We run pizza deliveries by air, and in the quiet hours we photograph roofs with the same crews.
We need a folding six-rotor delivery drone, supplied with its pizza box, that does both jobs.

1. Volume: 3,000 a year.
2. Payload: 3 kg, counting the box. The box is our standard card one, 400 mm square and 45 mm high.
3. One person loads and unloads the box on the ground, without tools and without lifting the aircraft. It must not slide out in flight.
4. Motor diagonal: 900 mm, to suit our landing pads.
5. Supply: our 22.2 V, 10 Ah packs, 75 x 180 x 50 mm and 1.4 kg.
6. Hover for 12 minutes with 1.7 kg of food in the box, on about 1,000 W.
7. Take-off mass with full payload: 9 kg at most.
8. Folded, without the box, it goes into a van locker 500 mm wide, 550 mm long and 700 mm high. Folding takes no tools and leaves no loose arms.
9. Our camera mount clamps on a level 12 mm round tube under the nose and needs 70 mm of it free. The tube must be shielded from rotor vibration. In flight the landing gear must be out of the camera's level view.
10. Nothing that supports the box may move while a box is aboard.
11. Landings on both sides of the gear at twice the loaded weight.
12. The pilot must tell nose from tail at 50 m.
13. Outdoors in dry weather, -10 to 40 °C.
14. Works cost: under 1,500 euros without the pack.
15. The maker is a plastics and light-metal shop. It has no welders and no oven for curing laminate. Each extra mould has to earn its place, so avoid left and right versions.

---

**Weight, air and propellers**

I start with a mass budget: 3.3 kg of airframe, 1.4 kg of pack, 0.12 kg of control modules and 0.28 kg for the empty box and its carrier make 5.1 kg. I put the full 3 kg on top, which counts the box twice and gives me a little cover: 8.1 kg, or 79.5 N.

The motor diagonal sets the propeller. Neighbouring propeller centres come as close as 443 mm. A 17 inch propeller (432 mm) leaves 11 mm between tips, too little for blades that flex. A 16 inch one (406 mm) leaves 37 mm. Six of these sweep 0.78 m². With 1.7 kg of food the budget gives 6.8 kg, but carrier and wiring may add 0.3 kg, so I reckon the ideal hover power at 7.1 kg: 69.7^1.5 / √(2 × 1.225 × 0.78) = 421 W. At 42 % from battery to air that is 1,000 W. A 15 inch propeller needs 16/15 of that and would hover for 11.2 minutes instead of 12.

I buy 400 rpm/V, 500 W stators and magnet rings of 4114 size, and put them on our own die-cast bases and bells. The torque constant is 60 / (2π × 400) = 0.024 N m/A. Hovering at 8.4 kg draws about 10 A per motor from the pack, some 14.5 A in the windings at two-thirds duty, so 0.35 N m against 0.4 N m lasting, and about 0.37 N m in the rear motors, which carry more of the load. At 500 W this propeller would ask for about 0.60 N m, more than the motor's peak of 0.55 N m, so the speed controllers limit the windings to 23 A. There I expect 22 N from each rotor, 132 N in all, or 1.6 times the loaded weight of 8.4 kg.

**Folding into the locker**

Arms that swing level until they lie along the hub's edge still reach √(112² + 372²) = 388 mm from the centre, far outside the locker. Arms that unplug are loose parts. So the arms fold down. The tall legs give the room: a hanging arm ends 94 mm above the ground. The propeller blades pivot and lie back along the arm; they reach 186 mm from their pivots and end well short of the hinge.

The hub is two 2 mm phenolic laminate plates, 268 mm across and 37 mm apart, with six aluminium forks between them. Routed sheet needs no mould; a moulded hub of this size would need the largest one in the product.

Thrust turns each arm upward with 22 N × 0.345 m = 7.6 N m. I put the hinge low, so that this moment presses the arm root's nose against the fork's solid back wall, about 22 mm above the pivot, with some 350 N. With the hinge at the top, the lock would have to carry a load of that order. Here it holds only the arm's own weight, about 0.9 N m, or 37 N at the pin, and twice that in a hard landing. That lets the lock be a headed steel pin with a moulded lever: lift 0.4 mm, turn a quarter, and the arm is free. Two squeezed rubber washers brake its fall.

The arm tubes are 25 mm phenolic laminate with a 1 mm wall, cut from bought stock because the shop cannot cure its own. At the root's mouth the stress is 22 N × 293 mm / 435 mm³ = 15 MPa. Aluminium tube would be far stiffer but weighs about twice as much, some 170 g more over six arms. The price is flex: at a modulus near 7 GPa the arm bends about 5 mm at full thrust, and flight control must be tuned to that.

Each rotor leans 3° sideways, which adds to its yaw torque. That would mean left and right pods. I put the lean into the tube instead: its outer rivet hole is drilled 3° round from the inner one. One root mould and one pod mould then serve all 18,000 arms a year. The two nose arms get red roots and pods and orange tubes.

**A box wider than the legs**

A fixed cage under the hub would hold the box, but it would stay in the camera's view. I hang the box on the landing gear instead, so that the carrier leaves with the legs. The skids stand 349 mm apart and the box is 400 mm wide, so it lies under them. Four moulded hooks reach down and out from the skids and carry two angles of 0.61 mm stainless spring steel. The hooks are also the landing feet. The box slides in from behind over a springy ramp, against a front stop, and a gate turns down behind it.

Friction and the gate's own 3 g are too little to trust against vibration, and a box that slides out in flight can hit someone. So a nib on the hook blocks the gate's dog, 1.7 mm deep. The gate turns only when it is pulled back against a coil spring in its hub; after 2 mm it meets the head of its screw. The dog comes free at some 20 N; flying backward with the hub leaning 15°, the box pushes with 3 × 9.81 × sin 15° = 7.6 N.

If the skids spread by more than 13 mm in all, a box lying against one wall can drop off the other runner. Two 4 mm aluminium tie rods above the lid hold the width and snap into the hooks.

Each leg swings 80° outward. A servo turns a crank, and twin links pull a horn on the leg. With the leg down, the crank rests on a stop 5° past dead centre. At twice the loaded weight of 8.4 kg each leg takes 82 N, 120 mm outboard of its pivot: 9.9 N m, or about 690 N in the links. That force drives the crank on to its stop and not into the servo's gears. The crank's own shaft runs in both aluminium cheeks, so the servo gives torque only.

A spring beside the leg pulls with 37 N down and 14 N up and helps to lift it. Without the spring I estimate 0.43 N m at the crank, still to be tested, against the servo's 1 N m lasting. The 146° stroke takes 2.4 s at 60°/s. An optical sensor on one front hook lets the servos have power only when the carrier is empty.

The leg plane lies 38 mm aft of the hub's centre, which leaves the nose to the camera. With 3 kg aboard, each rear rotor works about 0.7 N harder than it would with a centred load.

**Under the hub and between the plates**

Two 12 mm laminate rails hang in rubber bushes. They carry the battery tray and, at the nose, a 12 mm cross tube with 78 mm free.

Each speed controller sits in its motor pod, on a finned cover in the propeller's wash. In the hub, all three phase leads of every motor would have to cross a hinge. Now one supply pair and one signal pair cross each hinge, with slack, and run inside the tube. The main lead is 8 AWG for 60 A at full load. Its two plugs are the only isolator. A polycarbonate cover shields the battery and arm terminals.

**How it is made and put together**

Most shaped parts that come six to an aircraft are moulded in PA6-GF30, mostly with 0.6° to 1° of draft, or die-cast in A380, with 3° or more. Forks are sawn from an extruded channel; cheeks, cranks and links are blanked from sheet. Runners are laser-cut and bent, so their two hands need no tools. Fixed joints are mostly screwed, riveted, pressed or bonded.

Arms, bracket and upper deck are built apart. Forks, power board, retracts, bracket and legs go on the lower plate, then the arms, the upper deck and the blades, with the pack and the box last. Reaching an arm's plugs means taking out the deck's 24 screws, a price of the closed hub.

**Check against the brief**

- Volume: at six to an aircraft, no mould or die makes more than 18,000 parts a year. The shop's machine and assembly hours are still to be worked out.
- Payload: 3 kg is within the thrust estimate, 132 N against 82 N; the flight is to be tested, and so is the sag of the box's card floor between the runners.
- Loading: met on the ground. The gate and ramp need no tools. The ramp starts at the ground, so nobody lifts the aircraft, and the stop and gate leave the box 1 mm of play each way. The nib keeps the gate shut until someone pulls it back and turns it; its hold under vibration is to be tested.
- Motor diagonal: met, 903 mm at the motor feet and 895 mm at the propellers.
- Pack: met; the tray takes its 75 x 180 mm, and its 50 mm height ends 8 mm below the hub's plate, which leaves room for straps and screw heads.
- Hover: to be tested, and with it the blades' flex and the motors' heat. At 7.1 kg, 222 Wh × 0.9 / 1,000 W gives 12 minutes with no reserve beyond the last tenth. That leaves nothing for a cold pack or for less than 42 %, so the airframe must get lighter before release. At 8.4 kg it is about 9 minutes.
- Mass: not shown yet. The budget gives 8.1 kg against 9 kg. Carrier and wiring may bring the empty aircraft nearer 5.4 kg, or 8.4 kg loaded, which is too close for an estimate. The parts' masses must be summed from the model, and the first aircraft weighed.
- Locker: met, about 433 x 452 x 598 mm against 500 x 550 x 700 mm. Arms and blades fold by hand and stay on their hinges.
- Camera: met for room, with 78 mm of tube free against 70 mm, and for the level view, since the raised carriers stay about 30 mm above the tube's axis. Damping is to be tested.
- No movement with a box aboard: met, but for play. The sensor cuts the servos' power. The box's weight pulls the legs inward, and the tie rods stop them there within 1 mm. The tie rods are not sensed. If someone forgets to take them out before raising the legs, the servos stall and trip their resettable fuses. This stays open: the rods need a switch that the flight controller reads before take-off.
- Landing: to be drop-tested. The leg tube sees 54 MPa at its socket, tie rods ignored; hooks and sockets are unproven, and their stresses must be worked out before the drop.
- Nose at 50 m: to be tested.
- Weather: the temperature range is to be tested. The motors and hub are open, so rain grounds the aircraft.
- Cost: not costed; a priced parts list has to show the 1,500 euros before release. Shared arm moulds, bought tube and sheet, and blanked linkage parts serve it.
- Maker: met for welding and curing, as no part needs either. Only the propeller blades take left and right moulds, because three rotors turn each way.

design.py (build123d, millimetres) builds the pieces and their assembly, and ends with product, the parts list, where each made piece names the folder of its shop programs. Its other words: bodies: what moves as one, the first standing still; joins: how the copies of a body hold; joints: a tree, each at 0 in the pose drawn; stops: copies that meet at the end of a range; loops: pins that close a linkage; springs: their two ends; order: each copy with the way it comes from, and how far; show: about six seconds of the product at work; limbs: a latch, tab or flap that bends as part of its piece; yearly: how many are made in a year; spec: the ratings, loads, sizes and flows of such a product; drives: what moves each axis; tools: tool points with their payload; balances: it walks, flies, swims or balances; harnesses: wires and cables with their ends, holds and runs, cut to length. Part 1 of 3:

FILE: design.py
"""Folding hexacopter of 900 mm motor diagonal, with retracting legs and a pizza box under its skids."""
from math import acos, asin, atan2, cos, degrees, hypot, radians, sin, sqrt, tan

from build123d import *


# General
DRAFT, CORE_DRAFT, CAST_DRAFT = 1, 0.6, 3
GLUE_GAP, RUBBER_FIT = 0.1, 0.97
M3_FIT, M3_CLOSE, M3_CLEAR, M4_CLEAR = 3.1, 3.2, 3.4, 4.2
SHEET, SHIM = 3.04, 0.3
ROTOR_COUNT = 6
NOSE = (4, 5)  # the two arms that point forward

# Hub; heights count from the top of the upper plate
HUB_R, PLATE, HUB_GAP = 134, 2, 37
HUB_FLOOR = -PLATE - HUB_GAP
HUB_UNDER = HUB_FLOOR - PLATE
SLOT_R, SLOT_LENGTH, SLOT_WIDTH = 68, 36, 15
SLOT_ANGLES = (30, 150, 210, 270, 330)
UPPER_NOTCH = ((123.5, 12), (140, 26))  # radius and half width at its floor and mouth
LOWER_NOTCH = ((104, 11.7), (124.5, 11.7), (124.5, 16), (140, 26))
VENT_R, VENT_D, VENT_ANGLES, DRAIN_D = 102, 26, (90, 270), 9
SENSOR_WAY, SENSOR_TIE = (66, -6), (86, -6)
CORNER_R = 2
ARM_TIE, ARM_TIE_PITCH, MAIN_TIE, MAIN_TIE_PITCH = (78, 10), 10, (0, 83), 18

# Arm hinge and lock; sizes count from the hinge axis
HINGE_R, HINGE_Z = 112, -31
ARM_RISE, ARM_FOLD, ARM_OFFSET = 7, 97, 17
FORK_BACK, FORK_FRONT, FORK_WIDTH, FORK_GAP = -10, 11.5, 35, 23.4
STOP_X, STOP_Z = -7, 19
FORK_HOLES = {-6.6: M3_CLEAR, 8: M3_FIT}  # the outer screws locate the fork, and with it the lock
FORK_SCREWS = [(x, y) for x in FORK_HOLES for y in (-14.6, 14.6)]
FORK_THREAD, FORK_DRILL = 7, 9
WINDOW_D, WINDOW_Z = 18, 10
CHEEK_HOLE_D, CHEEK_HOLE_AT = 9, (0.7, 14)
SLEEVE_D, SLEEVE_BORE, SLEEVE_LENGTH, PIVOT_D = 5.96, 4.1, 29.5, 6
ROOT_WIDTH, ROOT_CHANNEL, KNUCKLE_R, ROOT_HEEL = 22.25, 15.2, 6.5, (4, 10)
ROOT_WEB_BACK, ROOT_WEB_DROP, ROOT_WEB_BLEND = 3.5, 4, 0.6  # the web ends behind the pivot and lies under it
BRAKE_D, BRAKE = 12, 1  # rubber washers, squeezed by a quarter between root and fork
NOSE_TOP, NOSE_SLAB, NOSE_END = 27, 4, 14
ROOT_SEAT, ROOT_END, ROOT_KEEL = 18, 52, 19  # along the tube, and under its axis
SOCKET_R, SOCKET_START, ROOT_RIVET = 15, 16, 42
ROOT_WAY_D, ROOT_WAY_DROP = 14.4, 3.8
LOCK_X, LOCK_TURN = 2, 90
KEY_D, KEY_FLATS, KEY_HEIGHT, LOCK_PIN_D, LOCK_PIN_LENGTH = 10, 5.4, 4.5, 5, 11
KEYHOLE_PLAY, KEYHOLE_X, KEY_RAMP_D, KEY_RAMP_X = 0.3, LOCK_X + 0.17, 8, LOCK_X - 2.2
WAVE_GAP = 0.9
KEY_Z = -PLATE - WAVE_GAP - SHIM
DETENT_D, DETENT = 4.2, 0.4
LEVER_ENDS = ((-11, 0, 4.5), (19, 0, 6))
LEVER_BOSS_D, LEVER_UNDER, LEVER_TOP = 9.6, 5.5, 17
LEVER_POCKETS = ((-9, 8, 4.6, 9), (0, 6, 5.4, 6), (8.5, 7, 6.2, 9), (18, 8, 7, 9))  # x, length, width, depth
PEG_R, PEG_D, PEG_SLOT, PEG_POST_D = 10, 3.2, 3.4, 4.8

# Arm and pod; pod sizes count from where the motor axis meets the tube axis
TUBE_D, TUBE_WALL, ARM_REACH, ROTOR_CANT = 25, 1, 345, 3
POD_R, POD_WALL, POD_DECK, POD_RIM, DECK = 27, 2.2, 6, -13.5, 3.2
NECK_START, NECK_SEAT, NECK_RIVET = -54, -30, -45
TUBE_LENGTH = ARM_REACH + NECK_SEAT - ROOT_SEAT
TUBE_RIVETS = (ROOT_RIVET - ROOT_SEAT, ARM_REACH + NECK_RIVET - ROOT_SEAT)
RIVET_HOLE = 3.1
POD_WAY_D, POD_WAY_Z, POD_WAY_HEIGHT = 23, -3.6, 12.4
POD_BOSS_R, POD_BOSS_ANGLES, POD_BOSS_D, SMALL_PILOT = 21.2, (0, 105, 255), 4.8, 1.75
PHASE_X, PHASE_PITCH, PHASE_HOLE, PHASE_SLOT = 15.5, 4, 1.7, (14, 6)
BOARD, ESC_R, ESC_HOLE, ESC_TIE, ESC_TIE_PITCH = 1.6, 24, 2.4, (-20.8, 1), 6.4
SINK_R, SINK_BASE, SINK_HOLE = 24.3, 1.7, 2.6
PAD, PAD_GAP = 1.5, 1.2  # the board squeezes the thermal pad by a fifth
FIN_HEIGHT, FIN_WIDTH, FIN_PITCH, FIN_COUNT, FIN_FIELD = 2.5, 1.8, 4.4, 8, 18
LENS_D, LENS_FLANGE, LENS_HEIGHT, LENS_WALL, LENS_RECESS, LENS_TOP = 8, 11, 4, 1.2, 0.5, 0.7
PAD_R, PAD_HOLE, PAD_NOTCH_D = 19.5, 12, 7
ESC_Z = POD_RIM + SINK_BASE + PAD_GAP

# Motor 4114; heights count from its foot
FOOT_R, FOOT, MOTOR_PCD, FOOT_BOSS, FOOT_BOSS_D = 22, 2.5, 25, 5, 7
STATOR_D, STATOR_STACK, STATOR_BORE, STATOR_Z, SLOTS, END_TURN = 41, 14, 13, 8, 24, 2.2
SHOULDER_D, BASE_BORE, BASE_TOP = 16, 7.8, 23
BEARING_BORE, BEARING_D, BEARING_WIDTH, BEARING_RACE = 4, 9, 4, 5.6  # ball bearing 684
BEARING_SEAT_D, BEARING_Z, SHAFT_TIP = BEARING_D - 0.01, (0, BASE_TOP - BEARING_WIDTH), -2.5  # lower seat 9 N7
FLOAT_SEAT_D, PRELOAD_GAP = BEARING_D + 0.01, 0.3  # upper seat 9 H7, with the wave spring on its floor
RING_D, RING_BORE, RING_Z, RING_TOP, MAGNETS, AIR_GAP = 46, 44, 6, 24, 22, 0.2
BELL_HUB_D, BELL_UNDER, BELL_TOP, BELL_RIM_TOP, BELL_RIM_BORE, SPIGOT = 21, 23.8, 28.5, 26.5, 40.8, 1.6
SPOKES, SPOKE_WIDTH, SPOKE_SWEEP, SPOKE_UNDER, SPOKE_TOP = 8, 3, 25, 24.8, 27.2
SHAFT_SEAT_D, SHAFT_PRESS, SHAFT_HEAD_D, SHAFT_HEAD = 5, 0.03, 6.5, 2
CLIP_GROOVE, CLIP, CLIP_SLOT = 3.2, 0.6, 0.65  # DIN 6799 3.2

# Propeller 16 x 5.2 inch
PROP_R, PIVOT_X, HOLDER, CAP, WASHER = 203.2, 17, 4.76, 1.52, 0.5
HOLDER_R, HOLDER_END_R, HOLDER_SCREW_Y, CAP_WIDTH = 11.5, 6.5, 7.2, 9
EYE_R, EYE, EYE_HOLE, BUSH_D, WASHER_D = 8, 4, 6.2, 6, 11
BLADE_LAND = 0.8  # blunt edges
BLADE_ROWS = (  # from the pivot: leading edge, trailing edge, thickness, camber, pitch angle
    (4, 6, -6, 3.6, 0, 0), (12, 7, -8, 3.6, 0, 3), (22, 10, -14, 3.4, 0.4, 13), (36, 13, -21, 3.2, 1, 19),
    (53, 14, -23, 3, 1.3, 16.7), (80, 13, -20.5, 2.6, 1.2, 12.2), (110, 11, -17, 2.2, 1, 9.4),
    (140, 8.5, -13.5, 1.8, 0.7, 7.6), (162, 6, -10.5, 1.4, 0.5, 6.7), (PROP_R - PIVOT_X, 2.5, -8, 1.1, 0.2, 5.9))
ROTOR_HEADINGS = (153, 140, 57, 95, 152, 119)
BLADE_FOLD, BLADE_STOW = (-113, 137), 80  # no stops: the range ends just short of the holder and of the other blade
HOLDER_Z = POD_DECK + BELL_TOP
BLADE_Z = HOLDER_Z + HOLDER + WASHER + EYE / 2
CAP_Z = BLADE_Z + EYE / 2 + WASHER

# Retracts, seen from the front: x from the middle, z from the top of the hub
GEAR_Y, LEG_SPLAY, LEG_SWING = 38, 14, 80
LEG_PIVOT, SERVO_AXIS = (86, -76), (55, -62)
HORN, HORN_ANGLE, HORN_ROOT_R, CRANK, LINK, LINK_BOW, LINK_EYE_R = 18, 50, 7.5, 12.5, 30.15, 3.5, 4.5
CRANK_JOURNALS, CRANK_BORE, CRANK_COLLAR_D, CRANK_END, JOURNAL_PLAY = (9, 6), 8, 10.8, 15.1, 0.05
BLOCK_X, BLOCK_LENGTH, BLOCK_HEIGHT = 82, 38.1, 9.525
BLOCK_SCREWS = [(x, y) for x in (-8, 8) for y in (-6.5, 6.5)]
CHEEK_SCREW_X, CHEEK_SCREW_Z = (-14, 14), HUB_UNDER - BLOCK_HEIGHT / 2
SERVO_SIZE, SERVO_SHAFT_OFFSET, SERVO_NOSE, SERVO_TAB = (20, 40, 38), 10, 7, 2.5  # standard servo
SERVO_HOLES = [(x, y - SERVO_SHAFT_OFFSET) for x in (-5, 5) for y in (-24, 24)]
SERVO_STAND = 10
SPLINE_TEETH, SPLINE_TIP, SPLINE_ROOT, SPLINE_LENGTH = 25, 3, 2.7, 4.2  # 25T servo spline
LINK_PIN_D, LINK_HOLE, LINK_PIN_LENGTH, LINK_PIN_HEAD, LINK_PLAY = 3.95, 4, 12, (7, 1.5), 0.2
LINK_GRIP = 3 * (SHEET + LINK_PLAY)
CHEEK_FACE = FORK_GAP / 2 + SHEET
SERVO_FACE = CHEEK_FACE + SERVO_STAND
SPRING_ANCHOR = (LEG_PIVOT[0] + 7, LEG_PIVOT[1] + 22)
SPRING_D, SPRING_WIRE, SPRING_COILS, SPRING_FREE, POST_GROOVE, POST_THREAD = 11, 1.3, 31, 58.5, 8.5, 6

# Legs; sizes count down from the pivot
LEG_D, LEG_TUBE, LEG_SEAT, CUP_D, CUP_END, LEG_SCREW, LEG_BOSS, LEG_HUB = 16, 341, 16, 21, 44, 34, 13.5, 23
COLLAR_Z, COLLAR_WIDTH = 80, 10
SKID_D, SKID_LENGTH, SKID_SLEEVE_D, SKID_PIN_D = 14, 404, 20, 3
TEE_SEAT, TEE_TOP, TEE_LENGTH, TEE_TAPER, TEE_SCREW_Z, TEE_BOSS = 9.5, 38, 40, 8, 26, 13.5
LEG_LENGTH = LEG_SEAT + LEG_TUBE + TEE_SEAT
SKID_PAD_D, SKID_PAD_GRIP, SKID_PAD_END = 21, 16, 3

# Box and its carrier; a hook's sizes count outward and upward from the skid's axis
BOX, BOX_HEIGHT, CARD, BOX_VENT_X, BOX_VENT_D = 400, 45, 1.5, 123, 7
BOX_TAB, BOX_TONGUE, BOX_TONGUE_X, BOX_SLOT, CARD_GAP = 30, 30, 80, 3, 0.2
BOX_PLAY, BOX_END_PLAY, BOX_TRAVEL, SKID_OVER_BOX = 2, 1, 460, 13
HOOK_Y = 178
HOOK_WIDTH, HOOK_WEB, HOOK_LIP, HOOK_WALL, HOOK_RIB, SOLE_D, SOLE = 14, 10, 16, 4, 4.4, 12, 3  # the hooks are the landing feet
RUNNER, RUNNER_BEND, RUNNER_WIDTH, RUNNER_WALL, RUNNER_RIVET, RUNNER_END, RUNNER_RELIEF = 0.61, 2.5, 18, 13, 8, 190, 0.7
RAMP_ANGLE, RAMP_TIP, FLARE_ANGLE, FLARE = 9, 0.2, 25, 15
ROD_D, ROD_LIFT = 4, 25
ROD_HEAD, ROD_PLAY, ROD_FORK, ROD_FORK_TOP, ROD_FUNNEL = (7, 2), 0.3, 4.5, 8, 3
CATCH, CATCH_HEIGHT, CATCH_LENGTH, CATCH_Y, CATCH_BARB, CATCH_OPEN = 2, 7, 32, 2.4, (5, 2.6, 4.5), 5
GATE, GATE_HUB_D, GATE_REACH, GATE_Z, GATE_DOG_D, GATE_TURN = 3.5, 10, 22, -22, 3, 90
GATE_DOG, GATE_PULL, GATE_SPRING = 5, 2, 8  # the dog's length, the pull that frees it, and the spring's length when shut
GATE_NIB = (2.5, 3.25, 3.3)  # out from the hook's back, above the gate's axis, and in from the hook's face
SENSOR_SIZE, SENSOR_SCREW_Z = (11, 7, 19), (-41, -32)
BOX_Z = SOLE + HOOK_WALL + RUNNER
SKID_Z = BOX_Z + BOX_HEIGHT + SKID_OVER_BOX
SKID_X = LEG_PIVOT[0] + LEG_LENGTH * sin(radians(LEG_SPLAY))
TOP = SKID_Z + LEG_LENGTH * cos(radians(LEG_SPLAY)) - LEG_PIVOT[1]
HOOK_SIDE, HOOK_FLOOR = BOX / 2 + BOX_PLAY + RUNNER - SKID_X, SOLE + HOOK_WALL - SKID_Z
HOOK_MIDDLE = HOOK_SIDE + HOOK_WEB / 2
ROD_END = -SKID_SLEEVE_D / 2 - ROD_PLAY
CATCH_ROOT = ROD_END - ROD_HEAD[1] - ROD_PLAY - ROD_FORK
GATE_STAND = BOX / 2 + BOX_END_PLAY - HOOK_Y - HOOK_WIDTH / 2
GATE_SEAT = GATE_STAND + GATE + GATE_PULL - GATE_SPRING  # the floor of the spring's pocket
RUNNER_STOP, RAMP_START, FLARE_START = -BOX / 2 - BOX_END_PLAY - RUNNER / 2, BOX / 2 - 2 * CARD, RUNNER_END + 4
RAMP = (SOLE + HOOK_WALL - RAMP_TIP) / sin(radians(RAMP_ANGLE))

# Equipment bracket and battery
RAIL_D, RAIL_X, RAIL_Z, RAIL_LENGTH = 12, 75, -131, 188
HANGER_Y, HANGER_WIDTH, HANGER_R, HANGER_SCREW_X, PILOT, PILOT_DEPTH = (-69, 72), 10, 12, 6.5, 2.3, 9
DAMPER_D, DAMPER_FLANGE_D, DAMPER_FLANGE = 18, 21, 2.5
WALL, BOSS_D = 2.5, 6.6
CLAMP_WIDTH, CLAMP_SLIT, CLAMP_EARS, CLAMP_EAR_LENGTH = 10, 1.4, (3.6, 4.5), 7
GIMBAL_CLAMP_Y, CROSS_SEAT, CROSS_MOUTH = (-86, -16), 12, 36
CROSS_LENGTH = 2 * (RAIL_X - CROSS_SEAT)
TRAY_POST_Y, TRAY_Z, TRAY_EAR = (-45, 87), -101, 14
BATTERY_SIZE, BATTERY_Y = (75, 180, 50), 20
TRAY_WINDOW, TRAY_WINDOW_Y = (44, 30), (-18, 21, 60)
STRAP_Y, STRAP_WIDTH, STRAP = (-22, 66), 20, 1.2

# Power board and control modules
PDB_R, PDB_SCREW_R, PDB_SCREW_ANGLES, PDB_LIFT, COVER_LIFT = 45, 39, (55, 175, 295), 5, 11
COVER_BORE, COVER, COVER_TONGUE, COVER_LEAD_SLOT = 60, 2, (34, 1), (21, 9)
POWER_ANGLE, SIGNAL_ANGLE, SENSOR_ANGLE = 16, 37, -5  # each arm's sockets, from that arm, and the box sensor's
POWER_SOCKET_R, MAIN_LEAD_Y, MAIN_LEAD_PITCH, MAIN_LEAD_HOLE = 34, 12, 14, 4.5
PDB_Z = HUB_FLOOR + PDB_LIFT
CONTROLLER_SIZE, CONTROLLER_AT = (32, 45, 16), (0, -8)
CONTROLLER_SOCKETS = {"throttles": (-5, -1, 14.2), "receiver": (8, -1, 6.6), "supply": (-8, 1, 6.6), "lamp": (0, 1, 6.6),
                      "satellite": (8, 1, 6.6)}  # JST GH 10 and 4
POWER_UNIT_SOCKETS = {"in": (-4, -1, 6.2), "out": (0, 1, 6.6)}  # JST PH 2 and GH 4
RECEIVER_SOCKETS, SOCKET_DEPTH, SOCKET_HEIGHT = {"out": (0, -1, 6.6)}, 4.8, 4.8  # JST GH 4
POWER_UNIT_SIZE, POWER_UNIT_AT = (27, 39, 10), (-39, -4)
RECEIVER_SIZE, RECEIVER_AT = (22, 36, 9), (36, -10)
LAMP_SIZE, LAMP_AT = (25, 25, 7), (-14, 110)
MAST_AT, MAST_HINGE_Z, MAST_FOLD = (8, 57), 9, 90
MAST_D, MAST_SEAT, MAST_LENGTH, MAST_GRIP, MAST_SOCKET_D = 5, 8, 69, 11, 9
MAST_FOOT_SCREW_X, MAST_FOOT_BASE, TONGUE, MAST_EAR, MAST_EAR_R = 12, 2.5, 4, 3.5, 5
SEAT_D, SEAT = 17, 2
ANTENNA_D, ANTENNA_HEIGHT = 55, 10
AERIAL_AT, AERIAL_LEAN, AERIAL_LENGTH, AERIAL_SLEEVE = (36, 38), 44, 132, 30


def polar(r, angle):
    return r * cos(radians(angle)), r * sin(radians(angle))


def on_tube(along, above):
    """A place beside the rising tube's axis, as x and z from the arm hinge."""
    (ax, az), (ux, uz) = polar(along, ARM_RISE), polar(ARM_OFFSET + above, ARM_RISE + 90)
    return ax + ux, az + uz


def horn_pin(swing):
    x, z = polar(HORN, HORN_ANGLE + swing)
    return LEG_PIVOT[0] + x, LEG_PIVOT[1] + z


def crank_angle(swing, branch):
    """The crank's angle with the leg swung so far; branch 1 lies past dead centre."""
    dx, dz = (a - b for a, b in zip(horn_pin(swing), SERVO_AXIS))
    reach = hypot(dx, dz)
    return degrees(atan2(dz, dx) + branch * acos((reach**2 + CRANK**2 - LINK**2) / (2 * reach * CRANK)))


CRANK_DOWN = crank_angle(0, 1)
CRANK_TRAVEL = round(CRANK_DOWN - crank_angle(LEG_SWING, -1))
CRANK_PIN = tuple(a + b for a, b in zip(SERVO_AXIS, polar(CRANK, CRANK_DOWN)))
LINK_ANGLE = degrees(atan2(horn_pin(0)[1] - CRANK_PIN[1], horn_pin(0)[0] - CRANK_PIN[0]))
SPRING_END = tuple(a + b for a, b in zip(LEG_PIVOT, polar(COLLAR_Z, LEG_SPLAY - 90)))
SPRING_LENGTH = hypot(SPRING_END[0] - SPRING_ANCHOR[0], SPRING_END[1] - SPRING_ANCHOR[1])
SPRING_LEAN = degrees(asin((SPRING_END[0] - SPRING_ANCHOR[0]) / SPRING_LENGTH))
POD_BOSSES = [polar(POD_BOSS_R, a) for a in POD_BOSS_ANGLES]
ESC_TIE_HOLES = [(ESC_TIE[0], ESC_TIE[1] + s * ESC_TIE_PITCH / 2) for s in (1, -1)]
MOTOR_SCREWS = [polar(MOTOR_PCD / 2, a) for a in range(45, 360, 90)]
PDB_SCREWS = [polar(PDB_SCREW_R, a) for a in PDB_SCREW_ANGLES]
HANGER_SCREWS = [(s * RAIL_X + x, y) for s in (1, -1) for y in HANGER_Y for x in (-HANGER_SCREW_X, HANGER_SCREW_X)]
RETRACT_SCREWS = [(s * (BLOCK_X + x), GEAR_Y + y) for s in (1, -1) for x, y in BLOCK_SCREWS]
TRAY_SCREWS = [(s * RAIL_X, y) for s in (1, -1) for y in TRAY_POST_Y]
MAST_SCREWS = [(MAST_AT[0] + s * MAST_FOOT_SCREW_X, MAST_AT[1]) for s in (1, -1)]
TUBE_PLANE = Plane(Plane.XZ.from_local_coords(on_tube(0, 0)), (0, 1, 0), Plane.XZ.from_local_coords(polar(1, ARM_RISE)))
ARM_PLANE = Plane(TUBE_PLANE.origin, TUBE_PLANE.z_dir, TUBE_PLANE.y_dir)
UP = (Align.CENTER, Align.CENTER, Align.MIN)
DOWN = (Align.CENTER, Align.CENTER, Align.MAX)


# Features that several pieces share

def band(*wheels):
    """The face inside a taut band laid anticlockwise round circles (x, y, r); r is negative in a hollow and 0 at a corner."""
    runs, edges = [], []
    for (x0, y0, r0), (x1, y1, r1) in zip(wheels, wheels[1:] + wheels[:1]):
        side = degrees(atan2(y1 - y0, x1 - x0) - acos((r0 - r1) / hypot(x1 - x0, y1 - y0)))
        runs.append((Vector(x0, y0) + Vector(polar(r0, side)), Vector(x1, y1) + Vector(polar(r1, side)), side))
    for (x, y, r), before, after in zip(wheels, runs[-1:] + runs, runs):
        if r:
            sweep = (after[2] - before[2]) % (360 if r > 0 else -360)
            edges.append(Edge.make_three_point_arc(before[1], Vector(x, y) + Vector(polar(r, before[2] + sweep / 2)), after[0]))
        edges.append(Edge.make_line(after[0], after[1]))
    return Face(Wire(edges))


def turned(*profile):
    """A solid of revolution about z from (radius, z) corners; a third number rounds that corner."""
    with BuildPart(mode=Mode.PRIVATE) as body:
        with BuildSketch(Plane.XZ) as section:
            Polygon(*[corner[:2] for corner in profile], align=None)
            for r, z, radius in (corner for corner in profile if len(corner) == 3):
                fillet(section.vertices().sort_by_distance(Vector(r, z))[0], radius)
        revolve(axis=Axis.Z)
    return body.part


def ring(outside, bore, height):
    return turned((bore / 2, 0), (outside / 2, 0), (outside / 2, height), (bore / 2, height))


def drafted(outline, width, draft=DRAFT):
    """An outline in x and z, drawn to both sides of the parting plane y = 0."""
    with BuildPart(mode=Mode.PRIVATE) as body:
        with BuildSketch(Plane.XZ):
            add(outline)
        extrude(amount=width / 2, taper=draft)
        mirror(about=Plane.XZ)
    return body.part


def bent_strip(thickness, radius, *corners):
    """A bent sheet seen on its edge, from the corners of its middle line and its inner radius."""
    with BuildSketch(mode=Mode.PRIVATE) as edge:
        with BuildLine():
            FilletPolyline(*corners, radius=radius + thickness / 2)
        trace(line_width=thickness)
    return edge.sketch


def cross_hole(d, x=0, z=0, length=60):
    """A round hole along y."""
    return Solid.make_cylinder(d / 2, length, Plane((x, -length / 2, z), z_dir=(0, 1, 0)))


def clamp_screw_at(bore):
    """Where the head of a slit collar's screw bears."""
    return CLAMP_SLIT / 2 + CLAMP_EARS[0], 0, -(bore / 2 + WALL + CLAMP_EAR_LENGTH / 2 - 0.5)


def collar_outline(bore):
    """A collar with its two ears hanging down."""
    with BuildSketch(mode=Mode.PRIVATE) as collar:
        Circle(bore / 2 + WALL)
        with Locations((clamp_screw_at(bore)[0], 0)):
            Rectangle(sum(CLAMP_EARS) + CLAMP_SLIT, bore / 2 + WALL + CLAMP_EAR_LENGTH, align=(Align.MAX, Align.MAX))
        fillet(collar.vertices().group_by(Axis.Y)[0], 1.5)
    return collar.sketch


def collar_cuts(bore, drilled):
    """A slit collar's bore, slit and screw holes."""
    with BuildPart(mode=Mode.PRIVATE) as cuts:
        r, half = bore / 2, CLAMP_WIDTH / 2
        add(turned((0, -half), (r + 0.4, -half), (r, 0.4 - half), (r, half - 0.4), (r + 0.4, half), (0, half)), rotation=(90, 0, 0))
        with BuildSketch():
            flare = CLAMP_SLIT / 2 + CLAMP_WIDTH * tan(radians(DRAFT))
            Polygon((0, -CLAMP_WIDTH), (flare, -CLAMP_WIDTH), (CLAMP_SLIT / 2, 0), (flare, CLAMP_WIDTH), (0, CLAMP_WIDTH), align=None)
            mirror(about=Plane.YZ)
        extrude(amount=bore / 2 + WALL + CLAMP_EAR_LENGTH + 1, dir=(0, 0, -1))
        if drilled:
            with Locations(Pos(0, 0, clamp_screw_at(bore)[2]) * Rot(0, 90, 0)):
                Cylinder(ESC_HOLE / 2, CLAMP_WIDTH, align=UP)
                Cylinder(SMALL_PILOT / 2, CLAMP_SLIT + CLAMP_EARS[1], align=DOWN)
    return cuts.part


def hub_outline(notch):
    """The round hub with a notch at each arm."""
    with BuildSketch(mode=Mode.PRIVATE) as outline:
        Circle(HUB_R)
        with PolarLocations(0, ROTOR_COUNT):
            Polygon(*[(r, -half) for r, half in notch], *reversed(notch), align=None, mode=Mode.SUBTRACT)
        fillet(outline.vertices(), CORNER_R)
    return outline.sketch


def fork_holes():
    with BuildSketch(mode=Mode.PRIVATE) as holes:
        for x, y in FORK_SCREWS:
            with PolarLocations(HINGE_R, ROTOR_COUNT), Locations((x, y)):
                Circle(FORK_HOLES[x] / 2)
    return holes.sketch


def spline_corners():
    return [polar(SPLINE_ROOT if k % 2 else SPLINE_TIP, k * 180 / SPLINE_TEETH) for k in range(2 * SPLINE_TEETH)]



def make_upper_plate():
    with BuildPart() as plate:
        with BuildSketch():
            add(hub_outline(UPPER_NOTCH))
            with Locations(*[Rot(0, 0, a) * Pos(SLOT_R, 0) for a in SLOT_ANGLES]):
                RectangleRounded(SLOT_WIDTH, SLOT_LENGTH, 5, mode=Mode.SUBTRACT)
            add(fork_holes(), mode=Mode.SUBTRACT)
            with PolarLocations(HINGE_R + LOCK_X, ROTOR_COUNT):
                Circle(LOCK_PIN_D / 2 + 0.05, mode=Mode.SUBTRACT)
                SlotArc(Edge.make_circle(PEG_R, start_angle=180, end_angle=180 + LOCK_TURN), PEG_SLOT, mode=Mode.SUBTRACT)
                with Locations((-PEG_R, 0)):
                    Circle(DETENT_D / 2, mode=Mode.SUBTRACT)
            with Locations(*MAST_SCREWS):
                Circle(M3_CLEAR / 2, mode=Mode.SUBTRACT)
        extrude(amount=PLATE)
    return plate.part


def make_lower_plate():
    with BuildPart() as plate:
        with BuildSketch():
            add(hub_outline(LOWER_NOTCH))
            with Locations((0, 0), SENSOR_WAY):
                Circle(DRAIN_D / 2, mode=Mode.SUBTRACT)
            with Locations(*[Rot(0, 0, a) * Pos(SLOT_R, 0) for a in SLOT_ANGLES[2:]]):
                RectangleRounded(SLOT_WIDTH, SLOT_LENGTH, 5, mode=Mode.SUBTRACT)
            with Locations(*[polar(VENT_R, a) for a in VENT_ANGLES]):
                Circle(VENT_D / 2, mode=Mode.SUBTRACT)
            add(fork_holes(), mode=Mode.SUBTRACT)
            with Locations(*PDB_SCREWS, *HANGER_SCREWS, *RETRACT_SCREWS):
                Circle(M3_CLEAR / 2, mode=Mode.SUBTRACT)
            with PolarLocations(0, ROTOR_COUNT), Locations(ARM_TIE), GridLocations(0, ARM_TIE_PITCH, 1, 2):
                Circle(M3_CLEAR / 2, mode=Mode.SUBTRACT)
            with Locations(SENSOR_TIE), GridLocations(0, ESC_TIE_PITCH, 1, 2):
                Circle(M3_CLEAR / 2, mode=Mode.SUBTRACT)
            with Locations(MAIN_TIE), GridLocations(MAIN_TIE_PITCH, 0, 2, 1):
                Circle(M3_CLEAR / 2, mode=Mode.SUBTRACT)
        extrude(amount=PLATE)
    return plate.part


def fork_section():
    with BuildSketch(mode=Mode.PRIVATE) as section:
        with Locations((FORK_BACK, 0)):
            RectangleRounded(FORK_FRONT - FORK_BACK, FORK_WIDTH, 2.5, align=(Align.MIN, Align.CENTER))
        with Locations((STOP_X, 0)):
            RectangleRounded(FORK_WIDTH, FORK_GAP, 0.4, align=(Align.MIN, Align.CENTER), mode=Mode.SUBTRACT)
        chamfer(section.vertices().group_by(Axis.X)[-1].sort_by_distance((FORK_FRONT, 0))[:2], 0.8)
    return section.sketch


def make_hinge_fork():
    """Spaces the plates; its back wall stops the arm both ways. The screw clamps the sleeve against the tapped cheek."""
    floor = HUB_FLOOR - HINGE_Z
    with BuildPart() as fork:
        with BuildSketch(Plane.XY.offset(floor)):
            add(fork_section())
        extrude(amount=HUB_GAP)
        with Locations(Pos(0, 0, floor + HUB_GAP), Pos(0, 0, floor) * Rot(180, 0, 0)), Locations(*FORK_SCREWS):
            Cylinder(1.5, FORK_THREAD, align=DOWN, mode=Mode.SUBTRACT)
            Cylinder(1.25, FORK_DRILL, align=DOWN, mode=Mode.SUBTRACT)
        with Locations(Pos(FORK_BACK, 0, WINDOW_Z) * Rot(0, 90, 0)):
            wall, r = STOP_X - FORK_BACK, WINDOW_D / 2
            add(turned((0, 0), (r + 0.6, 0), (r, 0.6), (r, wall - 0.6), (r + 0.6, wall), (0, wall)), mode=Mode.SUBTRACT)
        add(cross_hole(CHEEK_HOLE_D, *CHEEK_HOLE_AT), mode=Mode.SUBTRACT)
        with Locations(Plane.XZ):
            Cylinder(PIVOT_D / 2, FORK_WIDTH, align=UP, mode=Mode.SUBTRACT)
            Cylinder(2, FORK_WIDTH, align=DOWN, mode=Mode.SUBTRACT)
    return fork.part


def make_pivot_sleeve():
    with BuildPart() as sleeve:
        Cylinder(SLEEVE_D / 2, SLEEVE_LENGTH)
        chamfer(sleeve.edges().filter_by(GeomType.CIRCLE), 0.3)
        Hole(SLEEVE_BORE / 2)
    return sleeve.part


def make_lock_lever():
    """Its peg runs in a quarter-circle slot of the upper plate; shut, the wave spring draws the peg's cone into the slot's wider end."""
    with BuildPart() as lever:
        with BuildSketch(Plane.XY.offset(LEVER_UNDER)):
            add(band(*LEVER_ENDS))
        extrude(amount=LEVER_TOP - LEVER_UNDER, taper=DRAFT)
        fillet(lever.edges().group_by(Axis.Z)[-1], 1.2)
        add(turned((0, 0), (LEVER_BOSS_D / 2 - 0.1, 0), (LEVER_BOSS_D / 2, LEVER_UNDER), (0, LEVER_UNDER)))
        with Locations((-PEG_R, 0)):
            add(turned((0, 0.2 - PLATE), (PEG_D / 2, 0.2 - PLATE), (PEG_D / 2 + 0.04, -DETENT), (DETENT_D / 2 - 0.05, 0), (PEG_POST_D / 2, LEVER_UNDER), (0, LEVER_UNDER)))
        for x, length, width, depth in LEVER_POCKETS:
            with BuildSketch(Plane((x, 0, LEVER_TOP), (1, 0, 0), (0, 0, -1))):
                RectangleRounded(length, width, 2)
            extrude(amount=depth, taper=DRAFT, mode=Mode.SUBTRACT)
        r, depth = LOCK_PIN_D / 2 - 0.025, LOCK_PIN_LENGTH + KEY_Z
        add(turned((0, 0), (r + 0.4, 0), (r, 0.4), (r, depth), (0, depth)), mode=Mode.SUBTRACT)
    return lever.part


def make_lock_pin():
    """The flat head passes the slot in the arm root, and locks when turned across it."""
    with BuildPart() as pin:
        Cylinder(KEY_D / 2, KEY_HEIGHT, align=DOWN)
        Box(KEY_FLATS, 2 * KEY_D, KEY_HEIGHT, align=DOWN, mode=Mode.INTERSECT)
        Cylinder(LOCK_PIN_D / 2, LOCK_PIN_LENGTH, align=UP)
        chamfer(pin.edges().sort_by(Axis.Z)[-1], 0.4)
    return pin.part


def make_power_board():
    with BuildPart() as board:
        Cylinder(PDB_R, BOARD, align=UP)
        with Locations(*PDB_SCREWS):
            Hole(1.6)
        with Locations((0, MAIN_LEAD_Y)), GridLocations(MAIN_LEAD_PITCH, 0, 2, 1):
            Hole(MAIN_LEAD_HOLE / 2)
    return board.part


def make_terminal_cover():
    """Lies over the arms' sockets and the battery terminals; the window is for the small plugs."""
    with BuildPart() as cover:
        with BuildSketch() as outline:
            Circle(PDB_R)
            Circle(COVER_BORE / 2, mode=Mode.SUBTRACT)
            with Locations((0, COVER_TONGUE[1])):
                Rectangle(COVER_TONGUE[0], COVER_BORE / 2, align=(Align.CENTER, Align.MIN))
            fillet([corner for corner in outline.vertices() if corner.Y > 0.5], 1.5)
            with Locations((0, MAIN_LEAD_Y + 2)):
                SlotOverall(*COVER_LEAD_SLOT, mode=Mode.SUBTRACT)
        extrude(amount=COVER)
        with Locations(*PDB_SCREWS):
            Hole(M3_CLEAR / 2)
    return cover.part


# Arms

def root_channel():
    """The room between the root's ears, through which the wires pass. Under them a web holds the ears apart against the rubber washers."""
    with BuildPart(mode=Mode.PRIVATE) as channel:
        with BuildSketch(TUBE_PLANE.offset(SOCKET_START - 1 - 3 * SOCKET_R)):
            Rectangle(ROOT_CHANNEL + 0.7, 4 * SOCKET_R)
        extrude(amount=3 * SOCKET_R, taper=CORE_DRAFT)
        with BuildSketch(Plane.XZ):
            top, under, r = -ARM_OFFSET - ROOT_WEB_DROP, -3 * SOCKET_R, ROOT_WEB_BLEND
            add(band((*on_tube(r - ROOT_WEB_BACK, top - r), r), (*on_tube(-ROOT_WEB_BACK, under), 0), (*on_tube(ROOT_SEAT, under), 0),
                     (*on_tube(ROOT_SEAT, top + 0.2), 0)))
        extrude(amount=ROOT_CHANNEL, both=True, mode=Mode.SUBTRACT)
        fillet([edge for edge in channel.edges(Select.NEW) if abs(edge.center().Y) > WALL], ROOT_WEB_BLEND)
        with Locations((0, 0, NOSE_TOP - NOSE_SLAB)):
            Box(ROOT_END, ROOT_END, ROOT_END, align=UP, mode=Mode.SUBTRACT)
    return channel.part


def tube_seat(d, depth, draft=0):
    """The room for a bonded tube, from its shoulder at z = 0 to its chamfered mouth."""
    r = (d + GLUE_GAP) / 2
    mouth = r + depth * tan(radians(draft))
    return turned((0, 0), (r, 0), (mouth, depth - 0.5), (mouth + 0.5, depth), (0, depth))


def make_arm_root(drilled=True):
    """Turns on its two ears. Raised, its nose bears on the fork's back wall, and folded, its heel; the keyhole's ramps draw it home."""
    reach = 2 * SOCKET_R
    lean = reach * tan(radians(CORE_DRAFT))
    with BuildPart(mode=Mode.PRIVATE) as socket:
        with BuildSketch(TUBE_PLANE):
            Circle(SOCKET_R)
        extrude(amount=ROOT_END)
        with BuildSketch(Plane.XZ):
            Polygon(on_tube(SOCKET_START, 0), on_tube(SOCKET_START + lean, reach), on_tube(-1, reach), on_tube(-1, -reach),
                    on_tube(SOCKET_START + lean, -reach), align=None)
        extrude(amount=reach, both=True, mode=Mode.SUBTRACT)
    with BuildPart() as root:
        with BuildSketch(Plane.XZ):
            heel = [(*on_tube(along, STOP_X - ARM_OFFSET), 0) for along in ROOT_HEEL]
            add(band((0, 0, KNUCKLE_R), *heel, (*on_tube(ROOT_END, -ROOT_KEEL), 0), (*on_tube(ROOT_END, 5), 0), (NOSE_END, NOSE_TOP, 0),
                     (STOP_X + 1, NOSE_TOP - 1, 1), (STOP_X, STOP_Z, 0)))
        extrude(amount=ROOT_WIDTH, both=True)
        with BuildSketch(TUBE_PLANE):
            half, edge = ROOT_WIDTH / 2, ROOT_WIDTH / 2 - lean
            Polygon((half, 0), (edge, reach), (-edge, reach), (-half, 0), (-edge, -reach), (edge, -reach), align=None)
        extrude(amount=2 * ROOT_END, both=True, mode=Mode.INTERSECT)
        with BuildSketch(ARM_PLANE.offset(-reach)), Locations((ROOT_SEAT, 0)):
            RectangleRounded(ROOT_END - ROOT_SEAT - WALL, ROOT_WIDTH - 2 * WALL, 1.5, align=(Align.MIN, Align.CENTER))
        extrude(amount=reach, taper=CORE_DRAFT, mode=Mode.SUBTRACT)
        add(socket.part)
        add(root_channel(), mode=Mode.SUBTRACT)
        with Locations(TUBE_PLANE.offset(ROOT_SEAT)):
            add(tube_seat(TUBE_D, ROOT_END - ROOT_SEAT), mode=Mode.SUBTRACT)
            with Locations((0, -ROOT_WAY_DROP)):
                Cone(ROOT_WAY_D / 2 - 0.2, ROOT_WAY_D / 2, 7, align=DOWN, mode=Mode.SUBTRACT)
        with BuildSketch(Plane.XY.offset(NOSE_TOP - NOSE_SLAB - 1)), Locations((STOP_X, 0)):
            SlotCenterToCenter(2 * (LOCK_X - STOP_X), KEY_FLATS + KEYHOLE_PLAY)
        with BuildSketch(Plane.XY.offset(NOSE_TOP + 1)), Locations((STOP_X, 0)):
            SlotCenterToCenter(2 * (LOCK_X - STOP_X), KEY_FLATS + 2 * KEYHOLE_PLAY)
        loft(mode=Mode.SUBTRACT)
        if drilled:
            add([cross_hole(PIVOT_D), cross_hole(RIVET_HOLE, *on_tube(ROOT_RIVET, 0))], mode=Mode.SUBTRACT)
            with Locations((KEYHOLE_X, 0, NOSE_TOP)):
                Hole((KEY_D + KEYHOLE_PLAY) / 2, NOSE_SLAB + 1)
            with Locations((KEY_RAMP_X, 0, NOSE_TOP)):
                Hole(KEY_RAMP_D / 2, NOSE_SLAB + 1)
    return root.part


def make_arm_tube(hand):
    """The outer rivet holes are turned against the inner ones: they cant the rotor sideways."""
    with BuildPart() as tube:
        add(ring(TUBE_D, TUBE_D - 2 * TUBE_WALL, TUBE_LENGTH))
        for z, cant in zip(TUBE_RIVETS, (0, hand * ROTOR_CANT)):
            add(cross_hole(RIVET_HOLE, z=z), rotation=(0, 0, cant), mode=Mode.SUBTRACT)
    return tube.part


def make_arm_tube_ccw():
    return make_arm_tube(1)


def make_arm_tube_cw():
    return make_arm_tube(-1)


def pod_room():
    r, roof = POD_R - POD_WALL, POD_DECK - DECK
    return turned((0, POD_RIM - 4), (r, POD_RIM - 4), (r - 0.4, roof, 1.5), (0, roof))


def pod_way():
    """The passage from the tube's end into the pod."""
    with BuildPart(mode=Mode.PRIVATE) as passage:
        with BuildSketch(Plane.YZ.offset(NECK_SEAT)):
            Circle(POD_WAY_D / 2)
        extrude(amount=WALL, taper=CAST_DRAFT)
        with BuildSketch(Plane.YZ.offset(NECK_SEAT)):
            Circle(POD_WAY_D / 2 - 0.3)
            with Locations((0, POD_WAY_Z)):
                Rectangle(POD_WAY_D, POD_WAY_HEIGHT, mode=Mode.INTERSECT)
        extrude(amount=10, taper=DRAFT)
    return passage.part


def make_motor_pod(drilled=True):
    roof, board_top = POD_DECK - DECK, ESC_Z + BOARD
    with BuildPart() as pod:
        with Locations(Plane.YZ):
            add(turned((0, NECK_START), (SOCKET_R, NECK_START, 0.8), (SOCKET_R, -SOCKET_R), (0, -SOCKET_R)))
        add(turned((0, roof + 1), (FOOT_R + 1.8, roof + 1), (FOOT_R + 3, SOCKET_R + 0.5, 5), (POD_R + 6, SOCKET_R + 1), (0, SOCKET_R + 1)), mode=Mode.SUBTRACT)
        add(turned((0, -SOCKET_R - 1), (POD_R + 4, -SOCKET_R - 1), (POD_R - 1.5, POD_RIM + 1), (0, POD_RIM + 1)), mode=Mode.SUBTRACT)
        add(turned((0, POD_RIM), (POD_R - 0.25, POD_RIM, 1), (POD_R, 0), (POD_R - 0.2, POD_DECK, 3.5), (0, POD_DECK)))
        add(pod_room(), mode=Mode.SUBTRACT)
        for angle in POD_BOSS_ANGLES:
            with BuildSketch(Plane((0, 0, roof + 0.2), polar(1, angle), (0, 0, -1))):
                add(band((POD_BOSS_R, 0, POD_BOSS_D / 2), (POD_R - POD_WALL, 0, 0.9)))
            extrude(amount=roof - board_top + 0.2, taper=CORE_DRAFT)
        with Locations(*[(x, y, board_top) for x, y in POD_BOSSES]):
            Cylinder(SMALL_PILOT / 2, 7, align=UP, mode=Mode.SUBTRACT)
        with Locations(Plane((NECK_SEAT, 0, 0), (0, -1, 0), (-1, 0, 0))):
            add(tube_seat(TUBE_D, NECK_SEAT - NECK_START), mode=Mode.SUBTRACT)
        add(pod_way(), mode=Mode.SUBTRACT)
        with BuildSketch(Plane.XY.offset(roof)):
            Circle(BEARING_D / 2)
            with Locations(*MOTOR_SCREWS):
                Circle(M3_CLEAR / 2)
            with Locations((PHASE_X, 0)):
                SlotOverall(*PHASE_SLOT, rotation=90)
        extrude(amount=DECK + 1, taper=DRAFT, mode=Mode.SUBTRACT)
        if drilled:
            add(cross_hole(RIVET_HOLE, NECK_RIVET), mode=Mode.SUBTRACT)
    return pod.part


def make_speed_controller():
    with BuildPart() as board:
        Cylinder(ESC_R, BOARD, align=UP)
        with Locations(*POD_BOSSES, *ESC_TIE_HOLES):
            Hole(ESC_HOLE / 2)
        with Locations((PHASE_X, 0)), GridLocations(0, PHASE_PITCH, 1, 3):
            Hole(PHASE_HOLE / 2)
    return board.part


def make_thermal_pad():
    """Its notches clear the heat sink's bosses, on which the board seats."""
    with BuildPart() as pad:
        with BuildSketch() as outline:
            Circle(PAD_R)
            with Locations(*POD_BOSSES):
                Circle(PAD_NOTCH_D / 2, mode=Mode.SUBTRACT)
            fillet(outline.vertices(), 1)
        extrude(amount=PAD)
        Hole(PAD_HOLE / 2)
    return pad.part


def make_heat_sink(drilled=True):
    """Closes the pod from below; its fins lie along the arm."""
    with BuildPart() as sink:
        add(turned((0, 0), (SINK_R - 0.1, 0), (SINK_R, SINK_BASE), (0, SINK_BASE)))
        with BuildSketch(Plane((0, 0, 0), (1, 0, 0), (0, 0, -1))):
            for y in ((k - (FIN_COUNT - 1) / 2) * FIN_PITCH for k in range(FIN_COUNT)):
                end = sqrt(FIN_FIELD**2 - y**2)
                spans = [(-end, end)] if abs(y) > LENS_FLANGE / 2 else [(-end, -PAD_HOLE / 2), (PAD_HOLE / 2, end)]
                for x0, x1 in spans:
                    with Locations(((x0 + x1) / 2, y)):
                        SlotOverall(x1 - x0, FIN_WIDTH)
        extrude(amount=FIN_HEIGHT, taper=2 * CAST_DRAFT)
        with Locations(*[(x, y, SINK_BASE) for x, y in POD_BOSSES]):
            Cone(2.7, 2.5, PAD_GAP, align=UP)
            if drilled:
                Hole(SINK_HOLE / 2)
        Cone(LENS_D / 2 + 0.1, LENS_D / 2 + 0.35, SINK_BASE, align=UP, mode=Mode.SUBTRACT)
        with Locations((0, 0, SINK_BASE)):
            Cone(LENS_FLANGE / 2 + 0.2, LENS_FLANGE / 2 + 0.3, LENS_RECESS, align=DOWN, mode=Mode.SUBTRACT)
        with BuildSketch(Plane((PHASE_X, 0, SINK_BASE), (1, 0, 0), (0, 0, -1))):  # leaves 1.2 mm and the pad under the motor leads, cropped to 0.7
            SlotOverall(*PHASE_SLOT, rotation=90)
        extrude(amount=LENS_RECESS, taper=5 * CAST_DRAFT, mode=Mode.SUBTRACT)
    return sink.part


def make_lamp_lens():
    r, inner = LENS_D / 2, LENS_D / 2 - LENS_WALL
    with BuildPart() as lens:
        add(turned((0, -LENS_HEIGHT), (r - 0.2, -LENS_HEIGHT, 2.2), (r, -LENS_RECESS), (LENS_FLANGE / 2 - 0.05, -LENS_RECESS), (LENS_FLANGE / 2, LENS_TOP), (0, LENS_TOP)))
        add(turned((0, LENS_WALL - LENS_HEIGHT), (inner - 0.2, LENS_WALL - LENS_HEIGHT, 1), (inner, LENS_TOP), (0, LENS_TOP)), mode=Mode.SUBTRACT)
    return lens.part


# Motors and propellers

def motor_foot():
    """The motor base's flange, with its screw bosses and four windows for air and leads."""
    with BuildPart(mode=Mode.PRIVATE) as foot:
        add(turned((0, 0), (FOOT_R, 0), (FOOT_R - 0.3, FOOT_BOSS), (FOOT_R - 1.8, FOOT_BOSS), (FOOT_R - 2.2, FOOT, 0.8), (0, FOOT)))
        with Locations(*[(x, y, FOOT) for x, y in MOTOR_SCREWS]):
            Cone(FOOT_BOSS_D / 2 + 0.3, FOOT_BOSS_D / 2, FOOT_BOSS - FOOT, align=UP)
        with BuildSketch(Plane((0, 0, FOOT + 0.5), (1, 0, 0), (0, 0, -1))), PolarLocations(PHASE_X, 4):
            SlotOverall(*PHASE_SLOT, rotation=90)
        extrude(amount=FOOT + 1, taper=2 * CAST_DRAFT, mode=Mode.SUBTRACT)
    return foot.part


def make_motor_base():
    """The lower bearing is pressed in; the upper one slides in its seat, on a wave spring that preloads both."""
    seat, upper, bore, tube = BEARING_SEAT_D / 2, FLOAT_SEAT_D / 2, BASE_BORE / 2, STATOR_BORE / 2 - 0.02
    low, high = BEARING_Z[0] + BEARING_WIDTH, BEARING_Z[1] - PRELOAD_GAP
    with BuildPart() as base:
        add(motor_foot())
        add(turned((0, FOOT), (SHOULDER_D / 2 + 0.3, FOOT), (SHOULDER_D / 2, STATOR_Z), (tube, STATOR_Z), (tube, BASE_TOP - 0.4),
                   (tube - 0.4, BASE_TOP), (0, BASE_TOP)))
        add(turned((0, 0), (seat + 0.3, 0), (seat, 0.3), (seat, low), (bore, low), (bore, high), (upper, high), (upper, BASE_TOP - 0.3),
                   (upper + 0.3, BASE_TOP), (0, BASE_TOP)), mode=Mode.SUBTRACT)
        with Locations(*MOTOR_SCREWS):
            Hole(1.5)
    return base.part


def make_motor_bell(stock=0):
    """Its swept spokes are the cooling fan. With stock it is the raw casting."""
    # Bell, ring and shaft are balanced as one to G 6.3, with putty inside the rim
    spigot, under = RING_BORE / 2 - 0.02, RING_TOP - SPIGOT
    seat = [(spigot + stock, under), (RING_D / 2 - 0.1, RING_TOP - stock)] if stock else [(spigot - 0.3, under), (spigot, under + 0.3), (spigot, RING_TOP)]
    with BuildPart() as bell:
        with BuildSketch(Plane.XY.offset(SPOKE_UNDER)), PolarLocations((BELL_HUB_D + BELL_RIM_BORE) / 4, SPOKES):
            SlotCenterToCenter((BELL_RIM_BORE - BELL_HUB_D) / 2 + 2, SPOKE_WIDTH, rotation=SPOKE_SWEEP)
        extrude(amount=SPOKE_TOP - SPOKE_UNDER, taper=2 * CAST_DRAFT)
        hub, rim = BELL_HUB_D / 2, BELL_RIM_BORE / 2
        add(turned((0, BELL_UNDER), (hub - 0.7, BELL_UNDER), (hub, SPOKE_UNDER), (hub - 0.3, BELL_TOP), (0, BELL_TOP)))
        add(turned((rim + 0.3, under), *seat, (RING_D / 2 - 0.06, RING_TOP), (RING_D / 2, SPOKE_UNDER), (RING_D / 2 - 0.5, BELL_RIM_TOP),
                   (rim + 0.3, BELL_RIM_TOP), (rim, SPOKE_UNDER)))
        if not stock:
            with Locations((0, 0, BELL_TOP)):
                Hole(SHAFT_SEAT_D / 2)
                with GridLocations(0, 2 * HOLDER_SCREW_Y, 1, 2):
                    Hole(1.5)
    return bell.part


def make_motor_shaft():
    """Lift goes by circlip and shim into the lower inner ring; the upper one is pressed against the shoulder."""
    r, seat, groove = BEARING_BORE / 2, (SHAFT_SEAT_D + SHAFT_PRESS) / 2, BEARING_Z[0] - SHIM
    with BuildPart() as shaft:
        add(turned((0, SHAFT_TIP), (r - 0.3, SHAFT_TIP), (r, SHAFT_TIP + 0.3), (r, BASE_TOP), (seat - 0.1, BASE_TOP), (seat, BASE_TOP + 0.5), (seat, BELL_TOP),
                   (SHAFT_HEAD_D / 2, BELL_TOP), (SHAFT_HEAD_D / 2, BELL_TOP + SHAFT_HEAD - 0.4), (SHAFT_HEAD_D / 2 - 0.4, BELL_TOP + SHAFT_HEAD),
                   (0, BELL_TOP + SHAFT_HEAD)))
        with Locations((0, 0, groove - CLIP_SLOT)):
            add(ring(BEARING_D, CLIP_GROOVE, CLIP_SLOT), mode=Mode.SUBTRACT)
    return shaft.part

def make_motor_stator():
    yoke, shoe = 10.5, STATOR_D / 2 - 1
    with BuildPart() as stator:
        with BuildSketch(Plane.XY.offset(STATOR_Z)):
            Circle(STATOR_D / 2)
            with PolarLocations(STATOR_D / 2, SLOTS, 180 / SLOTS):
                Rectangle(8, 1, mode=Mode.SUBTRACT)
            Circle(STATOR_BORE / 2, mode=Mode.SUBTRACT)
        extrude(amount=STATOR_STACK)
        with BuildSketch(*[Plane.YZ.rotated((0, 0, k * 360 / SLOTS)).offset(yoke + 0.5) for k in range(SLOTS)]):
            with Locations((0, STATOR_Z + STATOR_STACK / 2)):
                SlotOverall(STATOR_STACK + 2 * END_TURN, 2.8, rotation=90)
        extrude(amount=shoe - yoke - 1)
    return stator.part


def make_magnet_ring():
    with BuildPart() as rotor:
        with BuildSketch(Plane.XY.offset(STATOR_Z)):
            Circle(RING_BORE / 2)
            Circle(STATOR_D / 2 + AIR_GAP, mode=Mode.SUBTRACT)
            with PolarLocations(STATOR_D / 2, MAGNETS):
                Rectangle(6, 1, mode=Mode.SUBTRACT)
        extrude(amount=STATOR_STACK)
        with Locations((0, 0, RING_Z)):
            add(ring(RING_D, RING_BORE, RING_TOP - RING_Z))
    return rotor.part


def make_blade_holder():
    """Each blade pulls with about 550 N at full speed, on a bush that its screw clamps between holder and cap."""
    with BuildPart() as holder:
        with BuildSketch():
            add(band((PIVOT_X, 0, HOLDER_END_R), (0, 0, HOLDER_R), (-PIVOT_X, 0, HOLDER_END_R), (0, 0, HOLDER_R)))
        extrude(amount=HOLDER)
        Hole(SHAFT_HEAD_D / 2 + 0.05)
        with GridLocations(0, 2 * HOLDER_SCREW_Y, 1, 2):
            Hole(M3_CLEAR / 2)
        with GridLocations(2 * PIVOT_X, 0, 2, 1):
            Hole(1.5)
    return holder.part


def make_blade_cap():
    with BuildPart() as cap:
        with BuildSketch():
            SlotCenterToCenter(2 * PIVOT_X, CAP_WIDTH)
        extrude(amount=CAP)
        with GridLocations(2 * PIVOT_X, 0, 2, 1):
            Hole(M3_CLEAR / 2)
    return cap.part


def blade_line(row, side, hand):
    """Points across a blade section: side 1 is its back, -1 its face and 0 its camber line."""
    x, lead, trail, thickness, camber, pitch = row
    points = []
    for c in (0, 0.04, 0.13, 0.3, 0.5, 0.75, 1):
        y = lead + (trail - lead) * c
        half = BLADE_LAND / 2 + 1.3 * (thickness - BLADE_LAND) * sqrt(c) * (1 - c)
        points.append(Vector(x, hand * y, y * tan(radians(pitch)) + 4 * camber * c * (1 - c) + side * half))
    return points


def make_blade(hand):
    """Hand 1 lifts when it turns anticlockwise, seen from above; hand -1 is its mirror image."""
    sections = []
    for row in BLADE_ROWS:
        back, face = blade_line(row, 1, 1), blade_line(row, -1, 1)
        with BuildLine() as section:
            Spline(back)
            Line(back[-1], face[-1])
            Spline(face[::-1])
            Line(face[0], back[0])
        sections.append(Face(section.wire()))
    with BuildPart() as blade:
        loft(sections)
        Cylinder(EYE_R, EYE)
        Hole(EYE_HOLE / 2)
        if hand < 0:
            mirror(about=Plane.XZ, mode=Mode.REPLACE)
    return blade.part


def make_blade_ccw():
    return make_blade(1)


def make_blade_cw():
    return make_blade(-1)


# Retracts and legs

def make_retract_block():
    with BuildPart() as block:
        Box(BLOCK_LENGTH, FORK_GAP, BLOCK_HEIGHT)
        with Locations(*BLOCK_SCREWS):
            Hole(1.5)
        for x in CHEEK_SCREW_X:
            add(cross_hole(2.5, x), mode=Mode.SUBTRACT)
            with Locations((0, -FORK_GAP / 2), (0, FORK_GAP / 2)):
                add(cross_hole(3, x, length=2 * FORK_THREAD), mode=Mode.SUBTRACT)
    return block.part


def cheek(outline, tapped, journal):
    with BuildPart(mode=Mode.PRIVATE) as plate:
        extrude(outline, SHEET)
        with Locations(*[(BLOCK_X + x, CHEEK_SCREW_Z) for x in CHEEK_SCREW_X]):
            Hole(M3_CLEAR / 2)
        with Locations(LEG_PIVOT):
            Hole(PIVOT_D / 2)
        with Locations(SERVO_AXIS):
            Hole(journal / 2)
        with Locations(*tapped):
            Hole(1.5)
    return plate.part


def make_servo_cheek():
    x, z = SERVO_AXIS[0], SERVO_AXIS[1] - SERVO_SHAFT_OFFSET
    half, top, foot = SERVO_SIZE[0] / 2 - 4, HUB_UNDER - 4.3, z - 25
    with BuildPart() as plate:
        outline = band((x - half, top, 4), (x - half, foot, 4), (x + half, foot, 4), (*LEG_PIVOT, 8), (BLOCK_X + CHEEK_SCREW_X[1] + 1, top, 4))
        add(cheek(outline, [(SERVO_AXIS[0] + u, SERVO_AXIS[1] + v) for u, v in SERVO_HOLES], CRANK_JOURNALS[0]))
    return plate.part


def make_spring_cheek():
    top = HUB_UNDER - 4.3
    with BuildPart() as plate:
        outline = band((BLOCK_X + CHEEK_SCREW_X[0] - 1, top, 4), (*SERVO_AXIS, 8), (*LEG_PIVOT, 8), (BLOCK_X + CHEEK_SCREW_X[1] + 1, top, 4))
        add(cheek(outline, [SPRING_ANCHOR], CRANK_JOURNALS[1]))
    return plate.part


def crank_shaft_profile():
    """Corners (radius, z) from the rear end: journal, neck, the crank's knurled seat, shoulder, collar and front journal."""
    (front, rear), seat, collar = ((d - JOURNAL_PLAY) / 2 for d in CRANK_JOURNALS), CRANK_BORE / 2 + 0.025, CRANK_COLLAR_D / 2
    inside, neck = FORK_GAP / 2 - 0.1, CRANK_BORE / 2 - 0.25
    return [(rear - 0.4, CRANK_END), (rear, CRANK_END - 0.4), (rear, inside), (neck, inside), (neck, SHEET), (seat, SHEET - 1), (seat, -SHEET / 2),
            (front, -SHEET / 2), (front, 1.5 - inside), (collar, 1.5 - inside), (collar, -inside), (front, -inside), (front, 0.3 - CRANK_END),
            (front - 0.3, -CRANK_END)]


def make_crank_shaft():
    """Runs in both cheeks, which take the links' thrust; the servo's spline in its socket gives torque only."""
    with BuildPart() as shaft:
        add(turned((0, CRANK_END), *crank_shaft_profile(), (0, -CRANK_END)))
        with Locations((0, 0, -CRANK_END)):
            add(turned((0, 0), (SPLINE_ROOT, 0), (SPLINE_ROOT, 2 * SPLINE_LENGTH), (0, 2 * SPLINE_LENGTH + 0.6 * SPLINE_ROOT)), mode=Mode.SUBTRACT)
        with BuildSketch(Plane.XY.offset(-CRANK_END)):
            Polygon(*spline_corners(), align=None)
        extrude(amount=SPLINE_LENGTH + 0.3, mode=Mode.SUBTRACT)
    return shaft.part


def make_servo_crank():
    """With the leg down its toe rests on the retract block, just past dead centre."""
    pin, toe_r = polar(CRANK, CRANK_DOWN), 3
    with BuildPart() as crank:
        with BuildSketch():
            add(band((0, 0, HORN_ROOT_R), (*pin, LINK_EYE_R), (CRANK, HUB_UNDER - BLOCK_HEIGHT - SERVO_AXIS[1] - toe_r, toe_r)))
        extrude(amount=SHEET)
        Hole(CRANK_BORE / 2)
        with Locations(pin):
            Hole(LINK_HOLE / 2)
    return crank.part


def make_retract_link():
    """One on each side of crank and horn; bowed, so that it passes the crank's shaft when the leg is up."""
    with BuildPart() as link:
        with BuildSketch():
            add(band((0, 0, LINK_EYE_R), (LINK / 3, -LINK_BOW, 3.5), (LINK, 0, LINK_EYE_R), (CRANK - 1, 6, -6)))
        extrude(amount=SHEET)
        with Locations((0, 0), (LINK, 0)):
            Hole(LINK_HOLE / 2)
    return link.part


def make_link_pin():
    r, (head_d, head) = LINK_PIN_D / 2, LINK_PIN_HEAD
    with BuildPart() as pin:
        add(turned((0, -LINK_PIN_LENGTH), (r - 0.3, -LINK_PIN_LENGTH), (r, 0.3 - LINK_PIN_LENGTH), (r, 0), (head_d / 2, 0), (head_d / 2, head), (0, head)))
        with Locations((0, 0, -LINK_GRIP - CLIP_SLOT)):
            add(ring(head_d, CLIP_GROOVE, CLIP_SLOT), mode=Mode.SUBTRACT)
    return pin.part
